We make build-it-yourself science kits for schools and toy shops, and our range has no walking animal.
We want an electric walking spider with eight legs, sold as a kit that a child puts together.

1. Volume: 100,000 kits a year.
2. Builder: a child of eight or over, without glue or tools. The gearbox may arrive assembled.
3. Power: one AA cell (IEC LR6, up to 14.5 mm across and 50.5 mm long), 1.5 V, with an on/off switch. At most 0.75 W while walking.
4. Motor: the 130-size motor that we already buy. Body 20.1 mm across, 15.1 mm over the flats, 25 mm long; front boss 6.15 mm; 2 mm shaft cut to order; 11,000 rpm free and 2 mN m stalled at 1.5 V.
5. Walking: straight ahead at 50 mm/s or more, on a polished table and on short carpet. Each foot lifts at least 7 mm. No steering.
6. The child can change the length of the stride and compare.
7. Size: within 190 mm long, 110 mm wide and 90 mm high at every setting.
8. Mass: 110 g with the cell.
9. Abuse: a child will hold a leg while the motor runs, and will lean on the back with 10 N. Neither may break anything.
10. It can be picked up while walking, with fingers clear of the legs.
11. The working parts should be visible, since the kit teaches mechanisms.
12. Safety: EN 71-1 and EN IEC 62115.
13. Cost: under 2.00 US dollars ex works, without cell and carton.

We have a toolroom, a moulding hall and hand assembly benches. Around us are firms for pressings, die castings, turned parts, springs and wire forms, rubber, plating, circuit boards, cable and print.

The designer's answer:

**Eight feet from one small motor**

Steering isn't asked for, so one motor can drive everything. A second would add 17 g against a 110 g target that already holds a 23 g cell.

The simplest leg is a foot carried round on a crank. For a 21 mm stride that crank has a 10.5 mm radius, and the body rises and falls by as much at every half turn. I take the six-bar Klann leg instead: crank, connecting rod, two rockers and the leg itself, on the frame. A crank of only 4.5 mm gives 21 mm of foot travel. The foot lifts about 11 mm and the body bobs about 5 mm. Four feet carry while the other four return, so it always stands.

Each side is a cassette: two plates with a 16-tooth pinion between two 20-tooth crank gears, module 1, centres 18 mm apart. Each crank gear drives one leg on its outer face and one on its inner face, half a turn apart. A square steel cross shaft joins the cassettes, which stand 60 mm apart.

The feet carry the body about 19.5 mm per half turn, so 39 mm per turn of the crank. At 1.8 turns a second that is 70 mm/s. The cranks then run at 108 rpm and the shaft at 135 rpm, and the motor needs a reduction of about 81.

**Finding 81 to 1 in a low body**

A single-start worm would need an 81-tooth wheel. At module 0.4 that is 32 mm across, and a worm wastes much of a small motor's power. Three gear stages fit a case 21.2 mm high: 8 to 29 teeth on a crown gear that turns the corner, then 8 to 41, then 8 to 35. Together they give 3.625 × 5.125 × 4.375 = 81.3.

I allow 60% for three moulded stages. Stalled, the shaft gets 2 × 81.3 × 0.6 = 98 N mm; at a fifth of stall it gets 20 N mm. Lifting 1.15 N by 5 mm each half turn of the cranks takes about 1.5 N mm at the shaft on average, so most of the 20 is left for dry pins.

The held leg sizes the teeth. 98 N mm on the last wheel's 8.75 mm radius is 11 N. With a face of 3.7 mm and a form factor of 0.23, the root sees 11 / (3.7 × 0.5 × 0.23) = 26 MPa, which acetal bears, as it yields near 65 MPa. The shaft is 2.2 mm square; its torsional stress is 98 / (0.208 × 2.2³) = 44 MPa, low for steel, which even when soft bears about 100 MPa in shear. At 94 mm it would stand 12 mm out of each cassette, and its turning ends could stab a child. So it is cut to 94 − 2 × 12 = 70 mm and ends 1.3 mm inside the hubs of the cassettes' pinions.

**What a held leg does to the linkage**

If one leg takes the whole stall torque, its crank pin sees 98 × 1.25 / 4.5 = 27 N. In mid-stride that balances 13 N at the foot, 31 N at the knee, 20 N in the upper rocker and 12 N in the lower one. Below the knee the stress in the leg is nearly even. At 26 mm above the toe, for instance, it is roughly 6.7 mm wide and 1.6 mm thick: 13 × 26 / (1.6 × 6.7² / 6) = 28 MPa. ABS yields near 40 MPa. Near the ends of the stride the foot hardly moves and the force climbs beyond these figures. At its average speed the held foot already takes 98 × 1.25 × π / 19.5 = 20 N, or 43 MPa in the leg, past yield. There is no clutch, so one must go between the last wheel and the shaft; its slip torque needs a test, and it adds cost and mass. The model below doesn't have this clutch yet, nor five other changes I ask for: snaps on the tray rods, joints without solder for two leads, hot melt on the motor's tags, a cover over the cell's minus end and thinner mouldings. All six hold up its release.

**Joints a child can make, at two dollars**

Rivets or screws at the linkage pins would mean dozens of bought pieces and a tool. The cost aim decides for joints moulded into the links. A stud with two lugs enters an eye with two notches and is then turned; the linkage never returns to the angle where they line up. Four such joints per leg replace 32 fasteners. Two push-in pegs close each leg.

The crank peg has a split end that snaps into the far mouth of its hole and pulls out again. It fits a second pair of holes at 5.3 mm, for 25 mm of travel. A spare knee hole lengthens the stride by half. The pivot pegs, plate pins and tray rods hold by four narrow crush ribs.

The same aim makes pieces serve several places. Two equal plates face each other, each with two pins and two sockets, and the leg is alike on both faces.

**See-through plastic, and what the moulds ask**

Acetal would make the best links, but it is opaque. I use transparent ABS for the frame, cassettes, links and gearbox case, and keep acetal for the reducer's four small gears. At 100,000 kits everything plastic is injection moulded. Most pieces open without slides, because windows let the core reach under the lugs and hooks. The gearbox halves need one slide each, for a slotted ear that this toy doesn't use. The small gears come from three-plate moulds, gated where the scar rubs on nothing.

The feet get silicone sleeves cut from 5 by 3 mm tube, for grip on a polished table. The shaft is drawn square wire, cut and plated. The plus terminal is bent from 0.5 mm spring wire. Motor, switch, gear axles, screws and conical cell spring are bought.

**Body, cell and wiring**

The tray carries the cell in an open cradle above the gearbox, and four rods for the cassettes. A strap hangs the gearbox underneath. A brace ties the cassettes together below. If 5 N of a child's weight stands on an outer foot, 39 mm off the middle, and the rods only hinge at their roots, 8 mm off it, the brace 26 mm below them is pulled with 5 × 31 / 26 = 6 N. A handle arches over the body, away from the legs.

The loop has three leads: cell plus to switch, switch to motor, motor to cell minus. The long one lies in clips on the gearbox, and none crosses a moving joint. The motor draws an estimated 1.7 A stalled, so I take a 3 A slide switch.

**Order of building**

The factory presses the pinion on the motor and the last wheel on the shaft, closes the case with two screws, solders the leads to motor and switch and seals the motor's two tags under a drop of polyamide hot melt, since curing silicone gives off a vapour that can foul the brushes. It also closes each cassette, with the sunk dots on gears and plate in one line, which sets the timing. The child straps the gearbox under the tray and fits switch, terminals and handle. The legs are turned on and pegged, the cassettes slide onto shaft and rods with their dots in line again and their pegs alike, and the brace snaps in. The cell lifts out past two clips. The crank pegs pull out by their tabs, but the front inner ones need 9.25 mm and have at most 7.6 mm to the gearbox. To change the stride of a finished spider, the brace and the cassettes therefore come off first.

**Check against the brief**

- Volume: met; every process suits it.
- Builder: missed. Apart from two leads it takes no glue or tools, but ribbed pegs and pins need an estimated 55 N each; the single pegs are to be tested. Two plates close on four pins at once, 220 N together, which is a lot for a child's hands, so the cassettes, which are gearboxes too, arrive closed. Each then goes on two ribbed rods, 110 N together if a rod takes as much as a pin. Snaps that open again by hand must replace the ribs on the tray rods. The plate pins sit right behind the rods, so where a snap can catch has to be worked out. So has a joint without solder for the two leads that the child brings to the eyes of the terminal and the cell spring.
- Power: one AA cell with a switch, met. The cradle is 14.8 mm wide, and the longest cell leaves the spring 55.8 − 50.5 = 5.3 mm. An estimated 0.5 A × 1.5 V = 0.75 W leaves no margin; to be tested.
- Motor: met, with the shaft cut to stand 7.5 mm out.
- Walking: 70 mm/s unloaded, 56 mm/s with the motor at 80% speed, before slip; speed and a straight course are to be tested on both surfaces. Lift about 11 mm, met.
- Stride: missed on a finished spider. Two crank radii and two knee holes give the choice, but after the first build each change means pulling the cassettes off their ribbed rods, and the ribs wear until snaps replace them.
- Size: width 98 mm. Length about 147 mm on the short stride and 170 mm on the longest; height 74 mm and about 80 mm. Met.
- Mass: missed. I add up about 116 g, 6 g over. The shorter shaft has already saved 24 × 2.2² × 0.00785 = 0.9 g; thinner mouldings must save the rest and the grams of the clutch and the cell's cover, but not the links, which have no strength to spare. The 10 N has to be worked out again.
- Held leg: missed; to be tested with the clutch. The links hold in mid-stride by calculation, but the force climbs past yield near the ends of the stride. 10 N on the back: about 5 N a foot if only two feet bear it, so 5 × 28 / 13 = 11 MPa in the leg, and at most 5 × 11.3 / 3.5 = 16 MPa in the handle, both well under 40. The brace's 6 N hangs on its snap beads; these, the rods and their fit in the cassettes are to be tested.
- Picking up: met for finger and thumb on the handle. Its top ends 9.9 mm off the middle and the nearest hip and knee pins pass 17.5 mm off it, which leaves 7.6 mm.
- Visible works: met, with clear plastic round the gears.
- Safety: missed; to be tested with the clutch and the cell's cover. Edges are rounded and rims shield the strap's hooks, but cell and linkage are open. The clutch must slip before a finger in the links is hurt. The motor's minus tag would stand bare beside the plus one, so hot melt, not in the model yet, seals both against shorts. Stalled, the motor makes 1.7 × 1.5 = 2.6 W of heat, so the clutch must also slip before it stalls; its temperature with a leg held is to be tested. The cell's minus end with its spring still needs a cover; how it holds, lets the black lead through and comes off for a new cell has to be worked out.
- Cost: not costed. Moulded joints, shared pieces and only two screws serve it; closing the cassettes at the bench adds to it, as do the clutch and the cover. The sum has to be worked out before release.

design.py (build123d, millimetres) builds the pieces and their assembly, and ends with product, the parts list, where each made piece names the folder of its shop programs. Its other words: bodies: what moves as one, the first standing still; joins: how the copies of a body hold; joints: a tree, each at 0 in the pose drawn; holds_by: the pair that keeps a setting, or hand, or load; loops: pins that close a linkage; couples: gears, screws, belts and cables; cables: drawn only; order: each copy with the way it comes from, and how far; show: about six seconds of the product at work; yearly: how many are made in a year; spec: the ratings, loads, sizes and flows of such a product; drives: what moves each axis. Part 1 of 2:

FILE: design.py
"""Eight-legged walking spider kit: one motor, a reducer, two gear cassettes and eight Klann legs."""
import math
from collections import namedtuple

from build123d import *


# Places are measured from the middle of the cross shaft. The nose points to -X, the left side to -Y.
SHAFT_Z = 28.5  # cross shaft over the floor
DRAFT, DEEP_DRAFT = 1, 0.6
LAND = 2.8  # the straight part of a bore that grips
PLAY = 0.25  # in moulded pivots, across and along
CRUSH, CRUSH_W, CRUSH_L, CORE_PLAY = 0.2, 0.3, 1.2, 0.15  # pins grip by four narrow ribs that a thumb can crush
SNUG = 0.04  # play of a round shank that bears a side load in its seat
LEAD = 0.3  # lead-in chamfers
EDGE = 0.3  # rounded edges
PRESSURE = math.radians(20)  # of all teeth

# Linkage
CRANK_X = 18
CRANK_SHORT, CRANK_LONG = 4.5, 5.3  # 21 or 25 mm of foot travel; the pegs stand in the short one
CRANK_ANGLE = 54  # rear outer and front inner pegs, from +X toward +Z; the others stand half a turn on
UPPER_PIVOT, LOWER_PIVOT = (15, 15.7), (32, -9)
UPPER_L, LOWER_L = 27.5, 17
ROD_L, ELBOW_L = 37.5, 17  # crank eye to knee, and to elbow
KNEE_L, SPARE_KNEE_L = 25.5, 19.8  # from the hip; the spare hole lengthens the stride by half
BLADE_T, EYE_T = 2, 2.8
UPPER_W, ROD_W, LOWER_W = (7, 9.2), (5.8, 7.2), 5.8  # pairs: at the ends and in the middle
EYE_D, BIG_EYE_D, ELBOW_PAD_D = 7.4, 8.8, 6.4
LAYER = EYE_T + PLAY  # from one link to the next
ROD_MIDDLE = (BLADE_T - EYE_T) / 2  # of the rod's blade, from the middle of its eye

# Bayonets: a stud with two lugs in an eye with two notches
STUD_D = 3.2
LUG_D, LUG_AT, LUG_T = 1.8, 1.65, 1.1
LUG_WINDOW_D, LUG_WINDOW_FLAT = 2.3, 1.25  # lets the mould's core reach the underside of a lug
PLATE_LUG_ANGLE = 123
KNEE_NOTCH_ANGLE = -28  # askew to the spine, so that the elbow stud clears the leg as the rod goes on

# Leg and foot
LEG_R, LEG_ARC = 66, 66  # the spine is an arc from hip to tip
LEG_W = (8.8, 8.2, 2.6)  # at hip, knee and tip
LEG_T, RIB_W, RIB_T = 1.6, (2.4, 2, 1.2), 2.6
HIP_BOSS_D = 8
SLEEVE_D, SLEEVE_WALL, SLEEVE_L = 5, 1, 9  # the tube as cut; its toe keeps this size
SLEEVE_MOUTH = (3.55, 2.6)  # the flat tip stretches the top of the bore to an oval; the rest of its grip is drawn into the rubber
SLEEVE_PAST = 0.6  # beyond the leg's tip

# Pegs
PEG_HOLE_D = 3.2
PIVOT_SHANK_L = 4.4
PEG_MOUTH_D, PEG_MOUTH_L = 3.9, 1  # both ends of a crank hole: the near one takes the peg's neck, the far one its barbs
PEG_SOLID_L, PEG_SLOT, PEG_BARB, PEG_BARB_W = 3.5, 1, 0.3, 1.6  # the crank peg's split end
JOURNAL_D = 4.5
COLLAR_D, COLLAR_T = 7.2, 1.7
TAB_W, TAB_L, TAB_T, TAB_R, TAB_EDGE_R = 7, 6, 2.2, 2.6, 0.6
CRANK_TAB_ANGLE, PIVOT_TAB_ANGLE = {-1: 12, 1: 72}, {-1: 50, 1: 3}  # front, rear

# Cassette
CASSETTE_Y = 30
PLATE_T, PLATE_GAP, PANEL_DEPTH = 2, 5.4, 0.8
CASSETTE_HALF = PLATE_GAP / 2 + PLATE_T
PLATE_SADDLE, PLATE_SHOULDER, PLATE_FLANK = (0, 18.3), (16.2, 22), (30.3, 8.2)
PLATE_CORNER, PLATE_HEEL = (37.2, -12), (28, -14.8)
PLATE_CORNER_R, PLATE_HEEL_R = 4.5, 12
RIM_W, PANEL_R, PLATE_EDGE_R = 2.2, 0.6, 0.6
SPOKE_W, SPOKE_ANGLE = 1.8, 38
UPPER_PAD = ((9, 8.3), (12, 4), (17.5, 9.5), (22, 17), (16, 24), (9, 20))  # full thickness round the pivots
LOWER_PAD = ((27.3, -16), (38, -16), (38, -9), (30, -4), (24, -4), (27.3, -6))
ROD_AT = (7.6, 13.3)  # the tray's rods
TRAY_ROD_D, TRAY_ROD_Y = 3.5, 26
BOSS_D, SOCKET_H = 6.6, 4.3
PIN_D, PIN_L, PIN_VENT_D = 3.2, 2.9, 1.2  # the pins that join two plates
SOCKET_FLOOR = -1.5  # from the outer face
CENTRE_BOSS_D, CENTRE_BOSS_H = 7.6, 1.6
NOTCH_AT, NOTCH_MOUTH = (7.8, -12.8), 2.5
MODULE, PINION_TEETH, CRANK_TEETH, BACKLASH = 1, 16, 20, 0.14  # backlash: off each tooth
TOOTH_W, WEB_T = 4.9, 1.6
RING_D, RING_WALL = 16.6, 1.4
TUBE_D, CENTRE_TUBE_D, CENTRE_HOLE_D, POCKET_R = 5.7, 5.6, 2.4, 0.5
PINION_RIM_D, PINION_HUB_D, PINION_RIB_W = 11, 4.9, 1.1
DOT_D, DOT_DEPTH = 0.9, 0.3  # sunk timing dots
PINION_DOT_R, TOOTH_DOT_R, FACE_DOT_R, PLATE_DOT_R = 6, 9.4, 2.4, 9.6  # from the gear's axis

# Cross shaft, square
SHAFT_AF, SHAFT_CORNER_R, SHAFT_L = 2.2, 0.3, 70  # ends inside the hubs of the centre pinions, out of a child's reach
SHAFT_SLIP = 0.15

# Reducer: tooth counts, modules and widths
CROWN_MODULE, MOTOR_TEETH, CROWN_TEETH = 0.5, 8, 29
SECOND_MODULE, SECOND_STAGE = 0.4, (8, 41)
THIRD_MODULE, THIRD_STAGE = 0.5, (8, 35)  # a held leg puts 11 N on a tooth, 26 MPa at its root
SHIFT, PINION_ADDENDUM, FINE_BACKLASH = 0.4, 0.95, 0.1  # the wheels give the backlash
DOUBLE_X = -THIRD_MODULE * sum(THIRD_STAGE) / 2
CROWN_X = DOUBLE_X - SECOND_MODULE * sum(SECOND_STAGE) / 2
RATIO = CROWN_TEETH / MOTOR_TEETH * SECOND_STAGE[1] / SECOND_STAGE[0] * THIRD_STAGE[1] / THIRD_STAGE[0]
CROWN_R = (6.85, 8)  # inner and outer end of the crown's teeth
# Faces of the gears, toward the left side from the middle plane
CROWN_HUB_END, CROWN_DISC, CROWN_TIP, CROWN_PINION_END = -4.5, (-3.9, -2.85), -1.7, 1.2
DOUBLE_HUB_D, DOUBLE_HUB_END, DOUBLE_WHEEL, DOUBLE_PINION_END = 3, -4.2, (-1.25, 0.25), 4.5
OUTPUT_WHEEL, OUTPUT_HUB_D, OUTPUT_HUB_END, OUTPUT_POCKET = (0.6, 4.3), 4.1, 5.8, (2.6, 6.5)
AXLE_D, AXLE_L = 1.2, 12
AXLE_PLAY, HUB_PLAY, END_PLAY = 0.08, 0.1, 0.1  # with the play taken up, each spur stage keeps a contact ratio over 1.1
CROWN_BACK_PLAY, CROWN_REST, CROWN_REST_GAP = 0.05, (2.4, 1), 0.15  # the mesh presses the crown on its boss; a rib behind the mesh stops it tipping
GEAR_GRIP = 0.05
GATE_DIMPLE, DOUBLE_GATE_R = (0.8, 0.2), 1.5  # keeps the gate's scar under the double gear's thrust face
MOTOR_PINION_L, MOTOR_PINION_AT = 5, 2  # from the motor's face

# Motor, 130 size
MOTOR_X = -31
MOTOR_D, MOTOR_FLATS, MOTOR_L, CAP_L = 20.1, 15.1, 25, 5
MOTOR_BOSS, CAP_BOSS = (6.15, 1.7), (10, 2.3)
MOTOR_SHAFT_D, MOTOR_SHAFT_OUT, MOTOR_SHAFT_L = 2, 7.5, 35.5
TAG_BLOCK, TAG, TAG_Z = (8.5, 1.4), (1.6, 0.3, 2.8), 3.2
CAN_LUG, CAP_NOTCH = (1.8, 0.5, 4), 2  # two lugs of the can lie in notches of the end cap
MOTOR_RPM = 11000  # running free

# Gearbox case: its joint, bosses and screws
CASE_TAIL, CASE_H, CASE_HALF, CASE_WALL, CASE_R = 13.2, 21.2, 6.7, 1.3, 2.6
CASE_INSIDE, CASE_EDGE_R = CASE_HALF - CASE_WALL, 0.6
CASE_WINDOW = (-22, -2, 2.6)  # from, to, half width
MOTOR_SLEEVE_L, MOTOR_SLEEVE_WALL, MOTOR_PLAY = 15, 1.05, 0.1
BACK_WALL_H, BACK_LIP_W = 13.6, 1.9
SCREWS_AT, DOWELS_AT = ((-27.8, -7.4), (10, 7.4)), ((-27.8, 7.4), (10, -7.4))
SCREW_D, SCREW_L, SCREW_SEAT, SCREW_PILOT_D, CORNER_POST_D = 2.2, 6.5, 1.6, 1.75, 4.8
SCREW_HEAD_D, SCREW_HEAD_H, SCREW_RECESS = 4.2, 1.8, (2.2, 0.5, 0.9)
DOWEL_D, DOWEL_L = 2, 2.2
BEARING_BOSS_D, SHAFT_BOSS_END, SHAFT_HOLE_D = 6.8, 8, 3.2
BEARING_FACE, GATE_ROOM = OUTPUT_WHEEL[1] + END_PLAY, 0.5  # room for the gate's scar on the hub's left end
AXLE_BOSS_D, AXLE_FLOOR = 3.6, (AXLE_L + PLAY) / 2
EAR_X, EAR_W, EAR_END, EAR_SLOT = -6.3, 9.4, 13, (4.6, 2.2)
CLIP_X, CLIP_L, CLIP_H, CLIP_GAP = -43.5, 3, 2.4, 2  # pinches the motor's two leads
RUN_CLIPS_X, RUN_Z, RUN_CLIP_H, RUN_CLIP_GAP = (-15, -4, 4), 5, 1.8, 0.9  # hold the long lead on the case, over the shaft's boss

# Tray
DECK_Z, DECK_T, DECK_EDGE_R = ROD_AT[1], 2, 0.6
TAIL_X, TAIL_W, TAIL_R, WAIST_R = 47, 26.6, 5, 10
NOSE_X, NOSE_A, NOSE_B = -17, 36.2, 15.4  # an ellipse
FLOOR_UNDER, FLOOR_T = CASE_H / 2, 1.4
CRADLE_X, CRADLE_W, CRADLE_TOP, CRADLE_WALL = (-22.3, 31.2), 15, 22.2, 1.2
END_WALL_T, END_WALL_TOP = 2.7, 25
POCKET_DEPTH, POCKET_W, GROOVE_T = 1.4, 5.9, 0.75
CATCH, CATCH_RISE, CATCH_RAMP = 0.5, 3.05, 1.8  # two barbs over each terminal's rim: reach, height over the cell's axis, ramp
CATCH_W = 0.5  # leaves the wire a way between the barb and the groove's lip
CELL_CLIP_X, CELL_CLIP_L, CELL_CLIP_TOP, CELL_CLIP_WINDOW = 6.4, 7.4, 24.2, 1.6
CELL_CLIP_BARB, CELL_CLIP_Z = 1.1, 22.7
GUSSET_T, GUSSET_TOP = 1.2, 20
GUSSET_GAP = 0.9  # the rear gussets stand off the walls, so that the cell clips can spring
STRAP_X, STRAP_W, STRAP_T, STRAP_Y, STRAP_R = -21, 8, 2.4, 10, 2.5  # its run under the gearbox
STRAP_SLOT_Y, STRAP_RIM, STRAP_BARB, STRAP_HOOK_H = (9, 12.5), 1.1, 0.8, 2.4
STRAP_PLAY = 0.15  # under and beside the hooks
STRAP_RIM_TOP = DECK_Z + STRAP_PLAY + STRAP_HOOK_H + 0.35  # the rims stand higher than the hooks and keep fingers off them
LOCATOR_T, LOCATOR_H, LOCATOR_X = 1.2, 1.2, (-14, -3)  # ribs that locate the gearbox
LEAD_SLOT, LEAD_HOLE = (-33, -11, 1.5), (35.2, 4.6, 1.8)  # x, y, width
WELL_X, WELL_TOP, WELL_DEPTH, WELL_SLOPE, WELL_WALL = 41.3, (8.6, 22.4), 2.2, 28, 1.4
SWITCH_Z = DECK_Z - WELL_DEPTH - WELL_WALL  # face of the switch's flange

# Slide switch with flange, under the tail: the 3 A size, which bears the stalled motor
FLANGE, FLANGE_HOLES, FLANGE_HOLE_D = (6.9, 21, 0.5), 17, 2.2
SWITCH_BODY, KNOB, KNOB_H, SWITCH_TRAVEL = (6.9, 12.7, 8), (3, 4), 5, 4
SWITCH_PIN, SWITCH_PIN_PITCH, SWITCH_PEG_L = (1.2, 0.6, 3.2), 4.7, 3
HOOK_W, HOOK_T, HOOK_BARB, HOOK_TIP = 5.5, 1.3, 0.8, 2.1
HOOK_X, HOOK_Z = SWITCH_BODY[0] / 2 + 0.1, SWITCH_Z - SWITCH_BODY[2] - 0.1

# Handle and brace
HANDLE_D, HANDLE_TOP, HANDLE_TOP_Y, HANDLE_KNEE_Z, HANDLE_Y, HANDLE_R = 3.3, 43.6, 8.2, 25, 11.3, 3.2
HANDLE_KNOB_D, HANDLE_KNOB_H, HANDLE_NECK_D, HANDLE_FOOT_H = 4.6, 3.6, 3.1, 2.2
HANDLE_NOTCH_W, HANDLE_PLAY = 3.3, 0.1
TONGUE_W, TONGUE_T, TONGUE_LIP, TONGUE_REACH = 2.2, 1.1, 0.7, 1.85  # springs up behind each foot; reach: from the foot's axis to the lip
TONGUE_Y, TONGUE_Z = CRADLE_W / 2 + CRADLE_WALL, DECK_Z - DECK_T - HANDLE_FOOT_H - 2 * HANDLE_PLAY  # its root and its upper face
BRACE_D, BRACE_BAR, BRACE_BEAD_D, BRACE_KNOT_D = 3.1, (3, 2.4), 3.9, 5  # under the body
FORK_SLOT, FORK_L, FORK_FLATS = 1.1, 6.5, NOTCH_MOUTH - 0.1  # the pins pass the inner plates by flats and spring into the outer ones
BRACE_BAR_L, BRACE_BAR_Y = 2 * NOTCH_AT[0] + BRACE_D + 1, CASSETTE_Y - CASSETTE_HALF - 0.1 - BRACE_BAR[0] / 2

# Cell, IEC LR6, and its terminals
CELL_D, CELL_L, CELL_NIP = 14.3, 50.3, (5.1, 1.2)
CELL_Z = FLOOR_UNDER + FLOOR_T + CELL_D / 2
WIRE_D, COIL_D = 0.5, 7  # the terminals slide down grooves in the end walls
NECK_D, NECK_PITCH, NECK_TURNS = 3.4, 0.56, 4
LOOP_BEND_R, LOOP_STEM = 1, 1.4
SPRING_FREE, SPRING_R, SPRING_COILS = 9.5, (2.6, 2), 3  # mean radii of the cone; 2 N/mm, so 6 N on the shortest cell
SPRING_STEP = 1.2  # the cone's first half turn climbs so far, clear of the spiral
TERMINAL_X = (CRADLE_X[0] - POCKET_DEPTH, CRADLE_X[1] + POCKET_DEPTH)  # floors of the pockets
CELL_X = TERMINAL_X[1] - WIRE_D - CELL_L
SPRING_L = CELL_X - TERMINAL_X[0]
LEAD_D = 1

ON_BASE = (Align.CENTER, Align.CENTER, Align.MIN)
HANGING = (Align.CENTER, Align.CENTER, Align.MAX)


# ---------------------------------------------------------------- geometry shared by the pieces

def polar(radius, degrees, origin=(0, 0)):
    return origin[0] + radius * math.cos(math.radians(degrees)), origin[1] + radius * math.sin(math.radians(degrees))


def heading(a, b):
    return math.degrees(math.atan2(b[1] - a[1], b[0] - a[0]))


def both_sides(point):
    return point, (-point[0], point[1])


def involute(angle):
    return math.tan(angle) - angle


def gear_outline(module, teeth, shift=0.0, backlash=0.0, addendum=1.0):
    """Involute teeth with round roots, the first one on +X."""
    pitch = module * teeth / 2
    base, tip, root = pitch * math.cos(PRESSURE), pitch + module * (addendum + shift), pitch - module * (1.25 - shift)
    thickness = module * (math.pi / 2 + 2 * shift * math.tan(PRESSURE)) - backlash

    def half_angle(r):
        return math.degrees(thickness / (2 * pitch) + involute(PRESSURE) - involute(math.acos(base / r)))

    edges, step = [], 360 / teeth
    for k in range(teeth):
        middle = k * step
        for side in (-1, 1):
            edges.append(Edge.make_three_point_arc(*[polar(r, middle + side * half_angle(r)) for r in (base, (base + tip) / 2, tip)]))
        edges.append(Edge.make_line(polar(tip, middle - half_angle(tip)), polar(tip, middle + half_angle(tip))))
        edges.append(Edge.make_three_point_arc(polar(base, middle + half_angle(base)), polar(root, middle + step / 2),
                                               polar(base, middle + step - half_angle(base))))
    return Face(Wire(edges))


def small_pinion(module, teeth):
    return gear_outline(module, teeth, SHIFT, 0, PINION_ADDENDUM)


def small_wheel(module, teeth):
    return gear_outline(module, teeth, -SHIFT, FINE_BACKLASH)


def lug_circles(diameter, angle):
    with BuildSketch() as pair:
        with PolarLocations(LUG_AT, 2, start_angle=angle):
            Circle(diameter / 2)
    return pair.sketch


def keyhole(angle=0):
    with BuildSketch() as hole:
        Circle((STUD_D + PLAY) / 2)
        add(lug_circles(LUG_D + PLAY, angle))
    return hole.sketch


def lug_windows(angle, depth):
    """From so far under the stud's foot up to its lugs."""
    with BuildPart() as windows:
        with BuildSketch(Plane.XY.offset(-depth)):
            add(lug_circles(LUG_WINDOW_D, angle))
            Rectangle(2 * LUG_WINDOW_FLAT, 2 * STUD_D, rotation=angle, mode=Mode.SUBTRACT)
        extrude(amount=depth + LAYER + PLAY, taper=DEEP_DRAFT)
    return windows.part


def post(diameter, height, lead=0.0, draft=DEEP_DRAFT):
    """Stands on z = 0 and narrows toward its top, which may have a lead-in."""
    top = diameter / 2 - height * math.tan(math.radians(draft))
    with BuildPart() as pin:
        with BuildSketch(Plane.XZ):
            Polygon((0, 0), (diameter / 2, 0), *([(top, height - lead)] if lead else []), (top - lead, height), (0, height), align=None)
        revolve()
    return pin.part


def ribbed_pin(bore, length, *ribs, play=CORE_PLAY):
    """Stands on z = 0. Its core has play in the bore; each set of ribs, given from and to, has a ramp toward the tip."""
    core, crest = (bore - play) / 2, (bore + CRUSH) / 2
    with BuildPart() as pin:
        with BuildSketch(Plane.XZ):
            for start, stop in ribs:
                Polygon((0, start), (crest, start), (crest, stop), (core - 0.1, stop + 2 * LEAD), (0, stop + 2 * LEAD), align=None)
        revolve()
        with BuildSketch():
            for angle in (0, 90):
                Rectangle(2 * bore, CRUSH_W, rotation=angle)
        extrude(amount=length, mode=Mode.INTERSECT)
        add(post(2 * core, length, LEAD, draft=0))
    return pin.part


def end_ribs(start, length):
    """A set of ribs at each end of a seat that runs from start to the pin's tip."""
    return (start, start + CRUSH_L), (length - 3 * LEAD - CRUSH_L, length - 3 * LEAD)


def bayonet_stud(angle=0):
    """Stands on z = 0 and holds one eye."""
    with BuildPart() as stud:
        add(post(STUD_D + 0.04, LAYER + PLAY + LUG_T + LEAD, LEAD - 0.05))
        with BuildSketch(Plane.XY.offset(LAYER + PLAY)):
            add(lug_circles(LUG_D, angle))
        extrude(amount=LUG_T)
    return stud.part


def slab(outline, thickness, edge=EDGE):
    """A drafted slab about z = 0, with rounded edges."""
    with BuildPart() as flat:
        extrude(outline, thickness / 2, taper=DRAFT)
        mirror(about=Plane.XY)
        fillet(flat.faces().filter_by(Plane.XY).edges(), edge)
    return flat.part


def boss(diameter, thickness=EYE_T, proud=0.0):
    """A drafted disc about z = 0; its upper face may stand proud."""
    with BuildPart() as disc:
        add(post(diameter, thickness / 2 + proud, draft=DRAFT))
        add(post(diameter, thickness / 2, draft=DRAFT), rotation=(180, 0, 0))
        fillet(disc.faces().filter_by(Plane.XY).edges(), EDGE)
    return disc.part


def bowed_blade(length, widths):
    """From the origin along +X, widest in the middle."""
    end, middle = widths[0] / 2, widths[1] / 2
    with BuildSketch() as blade:
        with BuildLine():
            for side in (-1, 1):
                ThreePointArc((0, side * end), (length / 2, side * middle), (length, side * end))
            Line((0, -end), (0, end))
            Line((length, -end), (length, end))
        make_face()
        fillet(blade.vertices(), 0.5)
    return slab(blade.sketch, BLADE_T)


def dot():
    """A timing dot, sunk under z = 0."""
    with BuildPart() as mark:
        Cylinder(DOT_D / 2, DOT_DEPTH, align=HANGING)
    return mark.part


def bore_steps(depth, land):
    """Distance from the floor and growth of the radius: a straight land, then draft, then the lead-in."""
    flare = max(depth - LEAD - land, 0)
    grow = flare * math.tan(math.radians(DEEP_DRAFT))
    return [(0, 0), *([(land, 0)] if flare and land else []), (depth - LEAD, grow), (depth, grow + LEAD)]


def socket(diameter, depth, land=LAND):
    """A blind bore with its floor on z = 0 and its mouth above."""
    with BuildPart() as bore:
        with BuildSketch(Plane.XZ):
            Polygon((0, 0), *[(diameter / 2 + grow, z) for z, grow in bore_steps(depth, land)], (0, depth), align=None)
        revolve()
    return bore.part


def mouths(diameter, bottom, top, land=LAND):
    """A through bore from bottom to top, straight over the land in its middle."""
    middle = Plane.XY.offset((bottom + top) / 2)
    with BuildPart() as bore:
        with Locations(middle):
            add(socket(diameter, (top - bottom) / 2, land / 2))
        mirror(about=middle)
    return bore.part


def square_bore(flats, half_length):
    """Takes the cross shaft; narrowest in the middle."""
    with BuildPart() as bore:
        for z, grow in bore_steps(half_length, LAND / 2):
            with BuildSketch(Plane.XY.offset(z)):
                RectangleRounded(flats + min(2 * grow, LEAD + 0.1), flats + min(2 * grow, LEAD + 0.1), SHAFT_CORNER_R)
        loft(ruled=True)
        mirror(about=Plane.XY)
    return bore.part


# ---------------------------------------------------------------- legs

LEG_CENTRE = (KNEE_L / 2, -math.sqrt(LEG_R ** 2 - (KNEE_L / 2) ** 2))


def leg_slope(run):
    """Direction of the spine, so far along it from the hip."""
    return heading(LEG_CENTRE, (0, 0)) - 90 - math.degrees(run / LEG_R)


def on_leg(run, out=0.0):
    return polar(LEG_R + out, leg_slope(run) + 90, LEG_CENTRE)


def leg_run(chord):
    return 2 * LEG_R * math.asin(chord / (2 * LEG_R))


def leg_band(widths, end):
    """A band along the spine with round ends: its widths at hip, knee and end."""
    runs = (-widths[0] / 2, leg_run(KNEE_L), end + widths[2] / 2)
    with BuildSketch() as band:
        with BuildLine():
            outer = ThreePointArc(*[on_leg(run, w / 2) for run, w in zip(runs, widths)])
            inner = ThreePointArc(*[on_leg(run, -w / 2) for run, w in zip(runs, widths)])
            Line(outer @ 0, inner @ 0)
            Line(outer @ 1, inner @ 1)
        make_face()
        fillet(band.vertices().sort_by(Axis.X)[:2], 0.47 * widths[0])
        fillet(band.vertices().sort_by(Axis.X)[-2:], 0.47 * widths[2])
    return band.sketch


def sleeve_plane():
    """At the end of the foot sleeve, Z up the leg."""
    run = LEG_ARC + LEG_W[2] / 2 + SLEEVE_PAST
    toe, top = Vector(on_leg(run)), Vector(on_leg(run - SLEEVE_L))
    return Plane(toe, x_dir=(0, 0, 1), z_dir=top - toe).location


def make_leg():
    """Alike on both faces, so one piece serves both hands."""
    knees = (leg_run(SPARE_KNEE_L), leg_run(KNEE_L))
    with BuildPart() as leg:
        add(slab(leg_band(LEG_W, LEG_ARC), LEG_T))
        add(slab(leg_band(RIB_W, LEG_ARC - 1.5), RIB_T))
        add(boss(HIP_BOSS_D))
        with Locations(*[on_leg(run) for run in knees]):
            add(boss(EYE_D - 0.2))
        with BuildSketch() as holes:
            add(keyhole(leg_slope(0)))
            for run in knees:
                with Locations(on_leg(run)):
                    add(keyhole(leg_slope(run) + KNEE_NOTCH_ANGLE))
        extrude(holes.sketch, EYE_T, both=True, mode=Mode.SUBTRACT)
    return leg.part


def make_upper_rocker():
    """Eye at the origin, hip stud at the far end."""
    with BuildPart() as rocker:
        add(bowed_blade(UPPER_L, UPPER_W))
        with Locations((0, 0), (UPPER_L, 0)):
            add(boss(EYE_D))
        extrude(keyhole(), EYE_T, both=True, mode=Mode.SUBTRACT)
        with Locations((UPPER_L, 0, EYE_T / 2)):
            add(bayonet_stud())
            add(lug_windows(0, EYE_T), mode=Mode.SUBTRACT)
    return rocker.part


def make_connecting_rod():
    """Crank eye at the origin, studs at elbow and knee. The side toward the plate is one flat face, which slides over the plate's edge."""
    with BuildPart() as rod:
        with Locations((0, 0, ROD_MIDDLE)):
            add(bowed_blade(ROD_L, ROD_W))
        for x, diameter in ((0, BIG_EYE_D), (ELBOW_L, ELBOW_PAD_D), (ROD_L, EYE_D)):
            with Locations((x, 0, ROD_MIDDLE)):
                add(boss(diameter, BLADE_T, EYE_T - BLADE_T))
        add(mouths(JOURNAL_D + PLAY, -EYE_T / 2, EYE_T / 2), mode=Mode.SUBTRACT)
        with Locations((ELBOW_L, 0, EYE_T / 2), (ROD_L, 0, EYE_T / 2)):
            add(bayonet_stud())
            add(lug_windows(0, EYE_T), mode=Mode.SUBTRACT)
    return rod.part


def make_lower_rocker():
    """Pivot eye at the origin, elbow eye at the far end."""
    with BuildSketch() as blade:
        with Locations((LOWER_L / 2, 0)):
            Rectangle(LOWER_L, LOWER_W)
    with BuildPart() as rocker:
        add(slab(blade.sketch, BLADE_T))
        add(boss(BIG_EYE_D))
        with Locations((LOWER_L, 0)):
            add(boss(EYE_D))
        add(mouths(JOURNAL_D + PLAY, -EYE_T / 2, EYE_T / 2), mode=Mode.SUBTRACT)
        with BuildSketch() as hole:
            with Locations((LOWER_L, 0)):
                add(keyhole())
        extrude(hole.sketch, EYE_T, both=True, mode=Mode.SUBTRACT)
    return rocker.part


def make_foot_sleeve():
    """A length of rubber tube: round at the toe, z = 0, and stretched to an oval where the leg goes in."""
    with BuildPart() as sleeve:
        for wall, mode in ((SLEEVE_WALL, Mode.ADD), (0, Mode.SUBTRACT)):
            with BuildSketch():
                Circle(SLEEVE_D / 2 - SLEEVE_WALL + wall)
            with BuildSketch(Plane.XY.offset(SLEEVE_L)):
                Ellipse(SLEEVE_MOUTH[1] / 2 + wall, SLEEVE_MOUTH[0] / 2 + wall)
            loft(mode=mode)
    return sleeve.part


def peg_head():
    """Journal, collar and finger tab; the journal seats on z = 0."""
    journal = LAYER + PLAY
    with BuildPart() as body:
        with BuildSketch(Plane.XZ) as turned:
            Polygon((0, 0), (JOURNAL_D / 2, 0), (JOURNAL_D / 2, journal), (COLLAR_D / 2, journal), (COLLAR_D / 2, journal + COLLAR_T),
                    (0, journal + COLLAR_T), align=None)
            fillet(turned.vertices().group_by(Axis.X)[-1], EDGE)
        revolve()
        with BuildSketch(mode=Mode.PRIVATE) as tab:
            with Locations((0, journal + COLLAR_T / 2)):
                Rectangle(TAB_W - 0.4, TAB_L + COLLAR_T / 2, align=(Align.CENTER, Align.MIN))
            fillet(tab.vertices().group_by(Axis.Y)[-1], TAB_R)
        add(slab(tab.sketch, TAB_T, edge=TAB_EDGE_R), rotation=(90, 0, 0))
    return body.part


def make_crank_peg():
    """The round neck and shank bear the crank's force; the split end snaps into the far mouth of the hole, and pulls out again for the other stride."""
    neck, shank, crest = (PEG_MOUTH_D - SNUG) / 2, (PEG_HOLE_D - SNUG) / 2, PEG_HOLE_D / 2 + PEG_BARB
    step, catch, tip = PEG_MOUTH_L - 0.1, 2 * CASSETTE_HALF - PEG_MOUTH_L, 2 * CASSETTE_HALF - 0.15
    with BuildPart() as peg:
        with BuildSketch(Plane.XZ):
            Polygon((0, crest - catch), (crest, -catch), (crest, -catch - 0.15), (shank - 0.1, -tip), (0, -tip), align=None)
        revolve()
        Box(2 * COLLAR_D, PEG_BARB_W, 2 * tip, mode=Mode.INTERSECT)
        with BuildSketch(Plane.XZ):
            Polygon((0, 0), (neck, 0), (neck, -step), (shank, shank - neck - step), (shank, LEAD - tip), (shank - LEAD, -tip), (0, -tip), align=None)
        revolve()
        with BuildSketch(Plane.XZ):
            with Locations((0, -tip)):
                SlotOverall(2 * (tip - PEG_SOLID_L), PEG_SLOT, rotation=90)
        extrude(amount=PEG_MOUTH_D, both=True, mode=Mode.SUBTRACT)
        add(peg_head())
    return peg.part


def make_pivot_peg():
    """The round shank bears the rocker's force along its whole length, so the ribs are not flattened; they only keep it in."""
    # The lower rocker runs on this peg, not on the post's end
    with BuildPart() as peg:
        add(ribbed_pin(PEG_HOLE_D, PIVOT_SHANK_L, *end_ribs(LEAD, PIVOT_SHANK_L), play=SNUG), rotation=(180, 0, 0))
        add(peg_head())
    return peg.part


# ---------------------------------------------------------------- cassettes

def plate_outline():
    with BuildSketch() as outline:
        with BuildLine():
            left, right = both_sides(PLATE_SHOULDER)[::-1]
            ThreePointArc(left, PLATE_SADDLE, right)
            for shoulder, flank, corner, heel in zip(*map(both_sides, (PLATE_SHOULDER, PLATE_FLANK, PLATE_CORNER, PLATE_HEEL))):
                ThreePointArc(shoulder, flank, corner)
                Line(corner, heel)
            Line(*both_sides(PLATE_HEEL))
        make_face()
        fillet(outline.vertices().group_by(Axis.Y)[0], PLATE_HEEL_R)
        fillet(outline.vertices().filter_by(lambda v: abs(v.X) > PLATE_CORNER[0] - 0.1 or v.Y > PLATE_SHOULDER[1] - 0.1), PLATE_CORNER_R)
    return outline.sketch


def plate_panels():
    """The sunk fields of the outer face: all but the rim, the rings round the openings and the ribs between them."""
    with BuildSketch() as panels:
        add(plate_outline())
        offset(amount=-RIM_W)
        with Locations(*both_sides((CRANK_X, 0))):
            Circle(RING_D / 2 + RIM_W, mode=Mode.SUBTRACT)
        with Locations(*both_sides(ROD_AT), *both_sides(LOWER_PIVOT)):
            Circle(BOSS_D / 2 + 1.9, mode=Mode.SUBTRACT)
        Circle(CENTRE_BOSS_D / 2 + 0.9, mode=Mode.SUBTRACT)
        Rectangle(2 * CRANK_X, SPOKE_W, mode=Mode.SUBTRACT)
        with BuildSketch(mode=Mode.PRIVATE) as ribs:
            with Locations((CRANK_X, 0)):
                Rectangle(CRANK_X, SPOKE_W, rotation=SPOKE_ANGLE, align=(Align.MIN, Align.CENTER))
                Rectangle(math.dist((CRANK_X, 0), NOTCH_AT), SPOKE_W, rotation=heading((CRANK_X, 0), NOTCH_AT), align=(Align.MIN, Align.CENTER))
            with Locations((NOTCH_AT[0], NOTCH_AT[1] - 2)):
                SlotCenterToCenter(4, BRACE_D + 2 * RIM_W, rotation=90)
            Polygon(*UPPER_PAD, align=None)
            Polygon(*LOWER_PAD, align=None)
            mirror(about=Plane.YZ)
        add(ribs.sketch, mode=Mode.SUBTRACT)
        offset(amount=-PANEL_R)
        offset(amount=PANEL_R)
    return panels.sketch


# Each pair of posts: place of the one with a pin, height and bore
PLATE_POSTS = ((ROD_AT, SOCKET_H, TRAY_ROD_D + CORE_PLAY), (both_sides(LOWER_PIVOT)[1], LAYER, PEG_HOLE_D))
PLATE_STUDS = tuple(zip(both_sides(UPPER_PIVOT), (PLATE_LUG_ANGLE, 180 - PLATE_LUG_ANGLE)))


def make_cassette_plate():
    """The outer face is z = 0. Two plates meet by their spacers, each pin in the other's socket."""
    inward = Rot(180, 0, 0)
    with BuildPart() as plate:
        extrude(plate_outline(), -PLATE_T)
        fillet(plate.edges().group_by(Axis.Z)[-1], PLATE_EDGE_R)
        extrude(plate_panels(), -PANEL_DEPTH, mode=Mode.SUBTRACT)
        with Locations(*both_sides((CRANK_X - PLATE_DOT_R, 0))):
            add(dot(), mode=Mode.SUBTRACT)
        for (x, y), height, bore in PLATE_POSTS:
            with Locations(*both_sides((x, y))):
                add(post(BOSS_D, height, LEAD))
                with Locations(Pos(0, 0, -PLATE_T) * inward):
                    add(post(BOSS_D, PLATE_GAP / 2))
                with Locations((0, 0, SOCKET_FLOOR)):
                    add(socket(bore, height - SOCKET_FLOOR), mode=Mode.SUBTRACT)
            with Locations(Pos(-x, y, SOCKET_FLOOR) * inward):
                add(socket(PIN_D, CASSETTE_HALF + SOCKET_FLOOR, LAND + 0.2), mode=Mode.SUBTRACT)
            with Locations(Pos(x, y, -CASSETTE_HALF) * inward):
                add(ribbed_pin(PIN_D, PIN_L, (0, PIN_L - 2 * LEAD)))
            with Locations(Pos(x, y, SOCKET_FLOOR) * inward):
                add(post(PIN_VENT_D, CASSETTE_HALF + SOCKET_FLOOR + PIN_L), mode=Mode.SUBTRACT)
        add(post(CENTRE_BOSS_D, CENTRE_BOSS_H, LEAD))
        add(mouths(PINION_HUB_D + PLAY - 0.05, -PLATE_T, CENTRE_BOSS_H), mode=Mode.SUBTRACT)
        with Locations(*both_sides((CRANK_X, 0))):
            add(mouths(RING_D + PLAY, -PLATE_T, 0), mode=Mode.SUBTRACT)
        with BuildSketch() as cuts:
            with Locations(*both_sides(NOTCH_AT)):
                Circle((BRACE_D + CORE_PLAY) / 2)
                Rectangle(NOTCH_MOUTH, 3, align=(Align.CENTER, Align.MAX))
            with Locations(*both_sides((NOTCH_AT[0], PLATE_HEEL[1]))):
                Trapezoid(NOTCH_MOUTH + 1.2, 1.2, 63)
        extrude(cuts.sketch, -PLATE_T, mode=Mode.SUBTRACT)
        for place, angle in PLATE_STUDS:
            with Locations(place):
                add(bayonet_stud(angle))
                add(lug_windows(angle, PLATE_T), mode=Mode.SUBTRACT)
    return plate.part


CRANK_HOLES = (*both_sides((CRANK_SHORT, 0)), (0, CRANK_LONG), (0, -CRANK_LONG))


def cassette_teeth(teeth):
    """The upper half of a toothed disc, drafted from the middle plane."""
    with BuildPart() as disc:
        extrude(gear_outline(MODULE, teeth, backlash=BACKLASH), TOOTH_W / 2, taper=DEEP_DRAFT)
    return disc.part


def make_crank_gear():
    """A ring on each face runs in a window of the plates. The timing dots lie in line with the holes of the long stride."""
    with BuildPart() as hole:
        mouth, bore, step = PEG_MOUTH_D / 2, PEG_HOLE_D / 2, CASSETTE_HALF - PEG_MOUTH_L
        lean = math.tan(math.radians(DEEP_DRAFT))
        with BuildSketch(Plane.XZ):
            Polygon((0, 0), (bore, 0), (bore + step * lean, step - PEG_BARB), (mouth - PEG_MOUTH_L * lean, step), (mouth, CASSETTE_HALF),
                    (0, CASSETTE_HALF), align=None)
        revolve()
        mirror(about=Plane.XY)
    with BuildPart() as pockets:
        with BuildSketch(Plane.XY.offset(-CASSETTE_HALF)) as fields:
            Circle(RING_D / 2 - RING_WALL)
            Circle(CENTRE_TUBE_D / 2, mode=Mode.SUBTRACT)
            with Locations(*CRANK_HOLES):
                Circle(TUBE_D / 2, mode=Mode.SUBTRACT)
            fillet(fields.vertices(), POCKET_R)
        extrude(amount=CASSETTE_HALF - WEB_T / 2, taper=DRAFT)
        mirror(about=Plane.XY)
    with BuildPart() as gear:
        add(cassette_teeth(CRANK_TEETH))
        add(post(RING_D + 0.05, CASSETTE_HALF, LEAD))
        with Locations(*[(0, side * r, z) for side in (-1, 1) for r, z in ((TOOTH_DOT_R, TOOTH_W / 2), (FACE_DOT_R, CASSETTE_HALF))]):
            add(dot(), mode=Mode.SUBTRACT)
        mirror(about=Plane.XY)
        add(pockets.part, mode=Mode.SUBTRACT)
        with Locations(*CRANK_HOLES):
            add(hole.part, mode=Mode.SUBTRACT)
        add(mouths(CENTRE_HOLE_D, -CASSETTE_HALF, CASSETTE_HALF), mode=Mode.SUBTRACT)
    return gear.part


def make_centre_pinion():
    """Its hub runs in the centre bosses of both plates. A timing dot marks the gap over each flat of the shaft."""
    hub = CASSETTE_HALF + CENTRE_BOSS_H
    with BuildPart() as pinion:
        add(cassette_teeth(PINION_TEETH), rotation=(0, 0, 180 / PINION_TEETH))
        with BuildSketch(Plane.XY.offset(TOOTH_W / 2)):
            Circle(PINION_RIM_D / 2)
            for angle in (0, 90):
                Rectangle(PINION_RIM_D, PINION_RIB_W, rotation=angle, mode=Mode.SUBTRACT)
        extrude(amount=(WEB_T - TOOTH_W) / 2, mode=Mode.SUBTRACT)
        add(post(PINION_HUB_D + 0.05, hub, LEAD))
        with Locations((0, 0, TOOTH_W / 2)):
            with PolarLocations(PINION_DOT_R, 4):
                add(dot(), mode=Mode.SUBTRACT)
        mirror(about=Plane.XY)
        add(square_bore(SHAFT_AF + SHAFT_SLIP, hub), mode=Mode.SUBTRACT)
    return pinion.part


# ---------------------------------------------------------------- gearbox; z is toward the left side

def make_cross_shaft():
    with BuildPart() as shaft:
        with BuildSketch():
            RectangleRounded(SHAFT_AF, SHAFT_AF, SHAFT_CORNER_R)
        extrude(amount=SHAFT_L / 2, both=True)
        ends = shaft.faces().sort_by(Axis.Z)
        chamfer(ends[0].edges() + ends[-1].edges(), 0.25)
    return shaft.part


def make_motor_pinion():
    with BuildPart() as pinion:
        extrude(small_pinion(CROWN_MODULE, MOTOR_TEETH), MOTOR_PINION_L)
        add(mouths(MOTOR_SHAFT_D - GEAR_GRIP, 0, MOTOR_PINION_L), mode=Mode.SUBTRACT)
    return pinion.part


def axle_bore(start, end):
    """Straight from end to end of a gear."""
    with BuildPart() as bore:
        radius = (AXLE_D + AXLE_PLAY) / 2
        with BuildSketch(Plane.XZ):
            Polygon((0, start), (radius + LEAD / 4, start), (radius, start + LEAD / 2), (radius, end - LEAD / 2), (radius + LEAD / 4, end), (0, end), align=None)
        revolve()
    return bore.part


def crown_tooth():
    """A face gear's tooth on +X: its flanks lean more toward the rim."""
    root, pitch_r = CROWN_DISC[1], CROWN_MODULE * CROWN_TEETH / 2
    with BuildPart() as tooth:
        for r in CROWN_R:
            pressure = math.acos(pitch_r * math.cos(PRESSURE) / r)
            rolling = CROWN_MODULE * MOTOR_TEETH / 2 * r / pitch_r
            pinion_half = (math.pi / 2 + 2 * SHIFT * math.tan(PRESSURE)) / MOTOR_TEETH + involute(PRESSURE) - involute(pressure)
            half = lambda z: math.pi * r / CROWN_TEETH - rolling * pinion_half - FINE_BACKLASH / 2 - (z + rolling) * math.tan(pressure)
            with BuildSketch(Plane.YZ.offset(r)):
                Polygon((-half(root), root), (half(root), root), (half(CROWN_TIP), CROWN_TIP), (-half(CROWN_TIP), CROWN_TIP), align=None)
        loft(ruled=True)
    return tooth.part


def make_crown_gear():
    """The hub turns against the right case and the pinion's end against the left one; the long bore holds the crown square to the axle."""
    with BuildPart() as gear:
        with Locations((0, 0, CROWN_HUB_END)):
            Cylinder(AXLE_BOSS_D / 2, CROWN_DISC[0] - CROWN_HUB_END, align=ON_BASE)
        with Locations((0, 0, CROWN_DISC[0])):
            Cylinder(CROWN_R[1] + 0.05, CROWN_DISC[1] - CROWN_DISC[0], align=ON_BASE)
        with PolarLocations(0, CROWN_TEETH):
            add(crown_tooth())
        extrude(small_pinion(SECOND_MODULE, SECOND_STAGE[0]).moved(Pos(0, 0, CROWN_DISC[1])), CROWN_PINION_END - CROWN_DISC[1], dir=(0, 0, 1))
        add(axle_bore(CROWN_HUB_END, CROWN_PINION_END), mode=Mode.SUBTRACT)
    return gear.part


def make_double_gear():
    """The hub passes the crown's rim and turns against the right case; the pinion's end turns against the left one."""
    with BuildPart() as gear:
        with Locations((0, 0, DOUBLE_HUB_END)):
            Cylinder(DOUBLE_HUB_D / 2, DOUBLE_WHEEL[0] - DOUBLE_HUB_END, align=ON_BASE)
        extrude(small_wheel(SECOND_MODULE, SECOND_STAGE[1]).moved(Pos(0, 0, DOUBLE_WHEEL[0])), DOUBLE_WHEEL[1] - DOUBLE_WHEEL[0], dir=(0, 0, 1))
        extrude(small_pinion(THIRD_MODULE, THIRD_STAGE[0]).moved(Pos(0, 0, DOUBLE_WHEEL[1])), DOUBLE_PINION_END - DOUBLE_WHEEL[1], dir=(0, 0, 1))
        add(axle_bore(DOUBLE_HUB_END, DOUBLE_PINION_END), mode=Mode.SUBTRACT)
        with Locations((DOUBLE_GATE_R, 0, DOUBLE_PINION_END)):
            Cylinder(GATE_DIMPLE[0] / 2, GATE_DIMPLE[1], align=HANGING, mode=Mode.SUBTRACT)
    return gear.part


def make_output_gear():
    """Its hub is the cross shaft's journal in both halves of the case; the wheel's face and the hub's right end take the thrust."""
    grow = 2 * (BEARING_FACE + OUTPUT_WHEEL[0]) * math.tan(math.radians(DEEP_DRAFT))
    with BuildPart() as gear:
        with Locations((0, 0, OUTPUT_WHEEL[1])):
            add(post(OUTPUT_HUB_D, OUTPUT_HUB_END - OUTPUT_WHEEL[1], 0.15, draft=0))
        with Locations(Pos(0, 0, OUTPUT_WHEEL[0]) * Rot(180, 0, 0)):
            add(post(OUTPUT_HUB_D + grow, OUTPUT_HUB_END + OUTPUT_WHEEL[0], 0.15))
        extrude(small_wheel(THIRD_MODULE, THIRD_STAGE[1]).moved(Pos(0, 0, OUTPUT_WHEEL[0])), OUTPUT_WHEEL[1] - OUTPUT_WHEEL[0], dir=(0, 0, 1))
        with BuildSketch(Plane.XY.offset(OUTPUT_WHEEL[0])):
            Circle(OUTPUT_POCKET[1])
            Circle(OUTPUT_POCKET[0], mode=Mode.SUBTRACT)
        extrude(amount=OUTPUT_WHEEL[1] - OUTPUT_WHEEL[0] - WEB_T, mode=Mode.SUBTRACT)
        add(square_bore(SHAFT_AF - GEAR_GRIP, OUTPUT_HUB_END), mode=Mode.SUBTRACT)
    return gear.part


def motor_section(grow=0.0):
    """Flats toward +Y and -Y."""
    with BuildSketch() as section:
        Circle(MOTOR_D / 2 + grow)
        Rectangle(2 * MOTOR_D, MOTOR_FLATS + 2 * grow, mode=Mode.INTERSECT)
    return section.sketch


def case_outline(inset=0.0):
    with BuildSketch() as outline:
        with Locations(((MOTOR_X + CASE_TAIL) / 2, 0)):
            Rectangle(CASE_TAIL - MOTOR_X - 2 * inset, CASE_H - 2 * inset)
        fillet(outline.vertices().group_by(Axis.X)[-1], CASE_R - inset)
    return outline.sketch


MOTOR_PLANE = Plane((MOTOR_X, 0, 0), x_dir=(0, 1, 0), z_dir=(1, 0, 0))
CASE_SIDE = MOTOR_FLATS / 2 + MOTOR_PLAY + MOTOR_SLEEVE_WALL  # outside of the motor's sleeve


def ear_slot():
    with BuildSketch(Plane.XZ.offset(CASE_H / 2 - CASE_WALL - 0.5)) as slot:
        with Locations((EAR_X, (CASE_HALF + EAR_END) / 2 - 0.3)):
            SlotOverall(*EAR_SLOT, rotation=90)
    return slot.sketch


def motor_wrap(grow, front, back):
    """The motor's section, grown, on the left side of the joint; its ends lean in for draft."""
    with BuildPart() as wrap:
        extrude(MOTOR_PLANE.offset(front) * motor_section(grow), -front - back)
        with BuildSketch():
            with Locations((MOTOR_X + (front - back) / 2, 0)):
                Rectangle(front + back, 2 * MOTOR_D)
        extrude(amount=MOTOR_D, taper=DEEP_DRAFT, mode=Mode.INTERSECT)
    return wrap.part


def ear():
    with BuildPart() as tab:
        with BuildSketch(Plane.XY.offset(CASE_INSIDE)):
            with Locations((EAR_X, (CASE_WALL - CASE_H) / 2)):
                Rectangle(EAR_W, CASE_WALL - 0.16)
        extrude(amount=EAR_END - CASE_INSIDE, taper=DEEP_DRAFT)
        fillet(tab.edges().group_by(Axis.Z)[-1].filter_by(Axis.Y), 3)
        extrude(ear_slot(), 2 * CASE_WALL, mode=Mode.SUBTRACT)
    return tab.part


def case_shell(screw_post_d, hub_floor, double_face, crown_face):
    """What both halves share, as it stands on the left side of the joint z = 0; the middle gears turn against the two faces."""
    inward = Rot(180, 0, 0)
    with BuildPart() as shell:
        extrude(case_outline(), CASE_HALF, taper=DEEP_DRAFT)
        fillet(shell.edges().group_by(Axis.Z)[-1].filter_by_position(Axis.X, MOTOR_X + 1, CASE_TAIL), CASE_EDGE_R + 0.4)
        add(motor_wrap(MOTOR_PLAY + MOTOR_SLEEVE_WALL, CASE_WALL, MOTOR_SLEEVE_L))
        add(motor_wrap(MOTOR_PLAY, 0.08, MOTOR_L), mode=Mode.SUBTRACT)
        room = extrude(case_outline(CASE_WALL), CASE_INSIDE, taper=DEEP_DRAFT, mode=Mode.PRIVATE)
        add(room.fillet(CASE_EDGE_R, room.edges().group_by(Axis.Z)[-1]), mode=Mode.SUBTRACT)
        with Locations(MOTOR_PLANE):
            Cylinder((MOTOR_BOSS[0] + MOTOR_PLAY) / 2, 4 * CASE_WALL, mode=Mode.SUBTRACT)
        with Locations((sum(CASE_WINDOW[:2]) / 2, CASE_H / 2, 0)):
            Box(CASE_WINDOW[1] - CASE_WINDOW[0], 3 * CASE_WALL, 2 * CASE_WINDOW[2], mode=Mode.SUBTRACT)
        add(ear())
        # bearing of the output gear's hub, and the shaft's way out
        with Locations(Pos(0, 0, CASE_INSIDE) * inward):
            add(post(BEARING_BOSS_D, CASE_INSIDE - BEARING_FACE))
        with Locations(Pos(0, 0, hub_floor) * inward):
            add(socket(OUTPUT_HUB_D + HUB_PLAY, hub_floor - BEARING_FACE), mode=Mode.SUBTRACT)
        with Locations((0, 0, CASE_HALF)):
            add(post(BEARING_BOSS_D - 1, SHAFT_BOSS_END - CASE_HALF))
        Hole(SHAFT_HOLE_D / 2)
        # blind seats of the two axles
        for x, face in ((DOUBLE_X, double_face), (CROWN_X, crown_face)):
            with Locations((x, 0, CASE_HALF)):
                add(post(AXLE_BOSS_D, AXLE_FLOOR + CASE_WALL - CASE_HALF))
            with Locations(Pos(x, 0, CASE_INSIDE) * inward):
                add(post(AXLE_BOSS_D, CASE_INSIDE - face))
            with Locations(Pos(x, 0, AXLE_FLOOR) * inward):
                add(socket(AXLE_D, AXLE_FLOOR - face), mode=Mode.SUBTRACT)
        # posts in the corners
        for places, diameter in ((SCREWS_AT, screw_post_d), (DOWELS_AT, CORNER_POST_D)):
            with Locations(*[Pos(x, y, CASE_INSIDE) * inward for x, y in places]):
                add(post(diameter, CASE_INSIDE))
    return shell.part

def make_left_case():
    """Carries the screws' heads, the dowels and the clips for the leads."""
    with BuildPart() as case:
        add(case_shell(SCREW_HEAD_D + 2, OUTPUT_HUB_END + GATE_ROOM, DOUBLE_PINION_END + END_PLAY, CROWN_PINION_END + END_PLAY))
        with Locations(*[(x, y, SCREW_SEAT) for x, y in SCREWS_AT]):
            add(socket(SCREW_HEAD_D + 0.2, CASE_SIDE, 0), mode=Mode.SUBTRACT)
            Hole(SCREW_D / 2 + 0.1)
        with Locations(*DOWELS_AT):
            with Locations(Rot(180, 0, 0)):
                add(post(DOWEL_D, DOWEL_L, LEAD))
            with Locations((0, 0, CASE_WALL)):
                add(socket(DOWEL_D, CASE_SIDE, 0), mode=Mode.SUBTRACT)
        with Locations(*[(CLIP_X, side * (CLIP_GAP + MOTOR_SLEEVE_WALL) / 2, CASE_SIDE) for side in (-1, 1)]):
            Box(CLIP_L, MOTOR_SLEEVE_WALL, CLIP_H, align=ON_BASE)
        with Locations(*[(x, RUN_Z + side * (RUN_CLIP_GAP + MOTOR_SLEEVE_WALL) / 2, CASE_HALF) for x in RUN_CLIPS_X for side in (-1, 1)]):
            Box(CLIP_L, MOTOR_SLEEVE_WALL, RUN_CLIP_H, align=ON_BASE)
    return case.part


def make_right_case():
    """Carries the screws' bosses, the rest behind the crown's mesh and the wall whose lip catches the motor's end cap."""
    back, pilot = MOTOR_X - MOTOR_L - MOTOR_PLAY, SCREW_L - SCREW_SEAT + 0.7
    with BuildPart() as case:
        add(case_shell(CORNER_POST_D, OUTPUT_HUB_END + END_PLAY, END_PLAY - DOUBLE_HUB_END, CROWN_BACK_PLAY - CROWN_HUB_END))
        # the front posts give way to the crown's rim
        with BuildSketch():
            with Locations((CROWN_X, 0)):
                Circle(CROWN_R[1] + 0.35)
        extrude(amount=PLAY - CROWN_DISC[0], taper=DEEP_DRAFT, mode=Mode.SUBTRACT)
        with Locations((MOTOR_X + CASE_WALL, 0, CROWN_REST_GAP - CROWN_DISC[0])):
            Box(*CROWN_REST, CASE_INSIDE + CROWN_DISC[0], align=(Align.MIN, Align.CENTER, Align.MIN))
        for places, diameter, depth in ((SCREWS_AT, SCREW_PILOT_D, pilot), (DOWELS_AT, DOWEL_D, CASE_INSIDE)):
            with Locations(*[Pos(x, y, depth) * Rot(180, 0, 0) for x, y in places]):
                add(socket(diameter - 0.05, depth, 0), mode=Mode.SUBTRACT)
        with Locations((back, 0, CASE_SIDE)):
            Box(MOTOR_L - MOTOR_SLEEVE_L + 0.5, BACK_WALL_H, MOTOR_SLEEVE_WALL, align=(Align.MIN, Align.CENTER, Align.MAX))
            Box(CASE_WALL, BACK_WALL_H, MOTOR_SLEEVE_WALL + BACK_LIP_W, align=(Align.MAX, Align.CENTER, Align.MAX))
        mirror(about=Plane.XY, mode=Mode.REPLACE)
    return case.part


# ---------------------------------------------------------------- body; the tray and the handle are built where they stand about the cross shaft

def deck_outline():
    with BuildSketch() as outline:
        with Locations((TAIL_X, 0)):
            Rectangle(TAIL_X, TAIL_W, align=(Align.MAX, Align.CENTER))
        fillet(outline.vertices().group_by(Axis.X)[-1], TAIL_R)
        with Locations((NOSE_X, 0)):
            Ellipse(NOSE_A, NOSE_B)
        fillet(outline.vertices().group_by(Axis.X)[0], WAIST_R)
    return outline.sketch


def cell_bay():
    with BuildPart() as bay:
        with BuildSketch(Plane.XY.offset(FLOOR_UNDER + FLOOR_T)):
            with Locations((sum(CRADLE_X) / 2, 0)):
                RectangleRounded(CRADLE_X[1] - CRADLE_X[0], CRADLE_W - 0.2, 2 * DECK_EDGE_R)
        extrude(amount=END_WALL_TOP, taper=-DEEP_DRAFT)
        fillet(bay.edges().group_by(Axis.Z)[0], DECK_EDGE_R)
    return bay.part


def cell_clip_windows():
    """From the clips down through the floor, for the mould's core."""
    with BuildPart() as windows:
        with BuildSketch(Plane.XY.offset(CRADLE_TOP)):
            with Locations(*[(CELL_CLIP_X, side * (CRADLE_W - CELL_CLIP_WINDOW) / 2) for side in (-1, 1)]):
                Rectangle(CELL_CLIP_L, CELL_CLIP_WINDOW)
        extrude(amount=FLOOR_UNDER - CRADLE_TOP, taper=-DEEP_DRAFT)
    return windows.part


def u_slot(width, x, depth):
    """Open upward, round about the cell's axis; it starts at x and leans back for draft."""
    rise = END_WALL_TOP - CELL_Z + 1
    with BuildPart() as slot:
        with BuildSketch(Plane((x, 0, CELL_Z), x_dir=(0, 1, 0), z_dir=(1, 0, math.copysign(math.radians(DEEP_DRAFT), depth)))):
            Circle(width / 2)
            Polygon((-width / 2, 0), (width / 2, 0), (width / 2 + 0.1, rise), (-width / 2 - 0.1, rise), align=None)
        extrude(amount=depth)
    return slot.part


def terminal_windows():
    """From the barbs over the terminals down through the floor, for the mould's core."""
    with BuildPart() as windows:
        with BuildSketch(Plane.XY.offset(CELL_Z + CATCH_RISE)):
            with Locations(*[((pocket + cradle) / 2, 0) for pocket, cradle in zip(TERMINAL_X, CRADLE_X)]):
                Rectangle(POCKET_DEPTH + 0.1, POCKET_W + 0.04)
        extrude(amount=FLOOR_UNDER - CELL_Z - CATCH_RISE, taper=-DEEP_DRAFT)
    return windows.part


def terminal_barbs(x, way):
    """On the pocket's back, each side of the neck's slot; the spiral springs over them and its rim catches underneath."""
    under, root = CELL_Z + CATCH_RISE, x - way * LEAD
    with BuildPart() as barbs:
        with BuildSketch(Plane.XZ.offset(NECK_D / 2 + 0.15)):
            Polygon((root, under), (x + way * CATCH, under), (x + way * CATCH, under + LEAD), (root, under + LEAD + CATCH_RAMP), align=None)
        extrude(amount=CATCH_W)
        mirror(about=Plane.XZ)
    return barbs.part


def tongue_windows():
    """From the deck down to the handle's tongues, for the mould's cavity."""
    with BuildPart() as windows:
        with BuildSketch(Plane.XY.offset(DECK_Z)):
            with Locations(*[(0, side * (TONGUE_Y + HANDLE_Y / 2)) for side in (-1, 1)]):
                Rectangle(TONGUE_W, HANDLE_Y)
        extrude(amount=TONGUE_Z - TONGUE_T / 2 - DECK_Z, taper=DEEP_DRAFT)
    return windows.part


def handle_tongues():
    """Each springs down as a foot of the handle slides in over it, and its lip then shuts the notch."""
    back, under, lip, top = TONGUE_Y - TONGUE_T, TONGUE_Z - TONGUE_T, HANDLE_Y + TONGUE_REACH, TONGUE_Z + TONGUE_LIP
    leaning = lambda y, z: (y + (DECK_Z - z) * math.tan(math.radians(DEEP_DRAFT)), z)
    with BuildPart() as tongues:
        with BuildSketch(Plane.YZ) as section:
            Polygon(leaning(back, FLOOR_UNDER), leaning(back, under), (lip + 1.6, under), (lip + 1.6, TONGUE_Z - 0.2), (lip + LEAD, top), (lip, top),
                    (lip, TONGUE_Z), leaning(TONGUE_Y, TONGUE_Z), leaning(TONGUE_Y, FLOOR_UNDER), align=None)
            fillet(section.vertices().sort_by_distance((back, under))[0], TONGUE_T)
            fillet(section.vertices().sort_by_distance((TONGUE_Y, TONGUE_Z))[0], EDGE)
            mirror(about=Plane.YZ)
        extrude(amount=TONGUE_W / 2, both=True)
        with BuildSketch(Plane.XY.offset(DECK_Z)):
            Rectangle(TONGUE_W, 2 * TAIL_W)
        extrude(amount=under - DECK_Z, taper=DEEP_DRAFT, mode=Mode.INTERSECT)
    return tongues.part


def rod_pair(root):
    """A rod on each side, from so far off the middle; the ends of their gussets are the stops of the cassettes."""
    stop, length = CASSETTE_Y - CASSETTE_HALF - SOCKET_H, TRAY_ROD_Y - root
    peak = root + (GUSSET_TOP - DECK_Z) * math.tan(math.radians(DRAFT))
    with BuildPart() as rods:
        with BuildSketch(Plane.XY.offset(DECK_Z)):
            Rectangle(GUSSET_T, 2 * stop + 0.05)
        extrude(amount=GUSSET_TOP - DECK_Z, taper=DEEP_DRAFT)
        with BuildSketch(Plane.YZ):
            Polygon((root, DECK_Z), (stop + 1, DECK_Z), (stop + 1, DECK_Z + TRAY_ROD_D / 2 + 0.4), (peak, GUSSET_TOP), align=None)
            mirror(about=Plane.YZ)
        extrude(amount=GUSSET_T, both=True, mode=Mode.INTERSECT)
        with Locations(*[Plane((0, side * root, DECK_Z), x_dir=(1, 0, 0), z_dir=(0, side, 0)) for side in (-1, 1)]):
            add(ribbed_pin(TRAY_ROD_D + CORE_PLAY, length, *end_ribs(stop - root + LEAD, length)))
    return rods.part


def switch_hooks():
    root, tip = DECK_Z - DECK_T, HOOK_Z - HOOK_TIP
    with BuildPart() as hooks:
        with BuildSketch(Plane.XZ.shift_origin((WELL_X, 0, 0))):
            Polygon((HOOK_X, root), (HOOK_X, SWITCH_Z), (HOOK_X - 0.08, HOOK_Z), (HOOK_X - HOOK_BARB, HOOK_Z), (HOOK_X - HOOK_BARB, HOOK_Z - 2 * LEAD),
                    (HOOK_X + 0.1, tip), (HOOK_X + HOOK_T - 0.13, tip), (HOOK_X + HOOK_T, root), align=None)
            mirror(about=Plane.YZ)
        extrude(amount=HOOK_W, both=True)
        with BuildSketch(Plane.XY.offset(root)):
            Rectangle(3 * TAIL_X, HOOK_W)
        extrude(amount=tip - root, taper=DEEP_DRAFT, mode=Mode.INTERSECT)
    return hooks.part
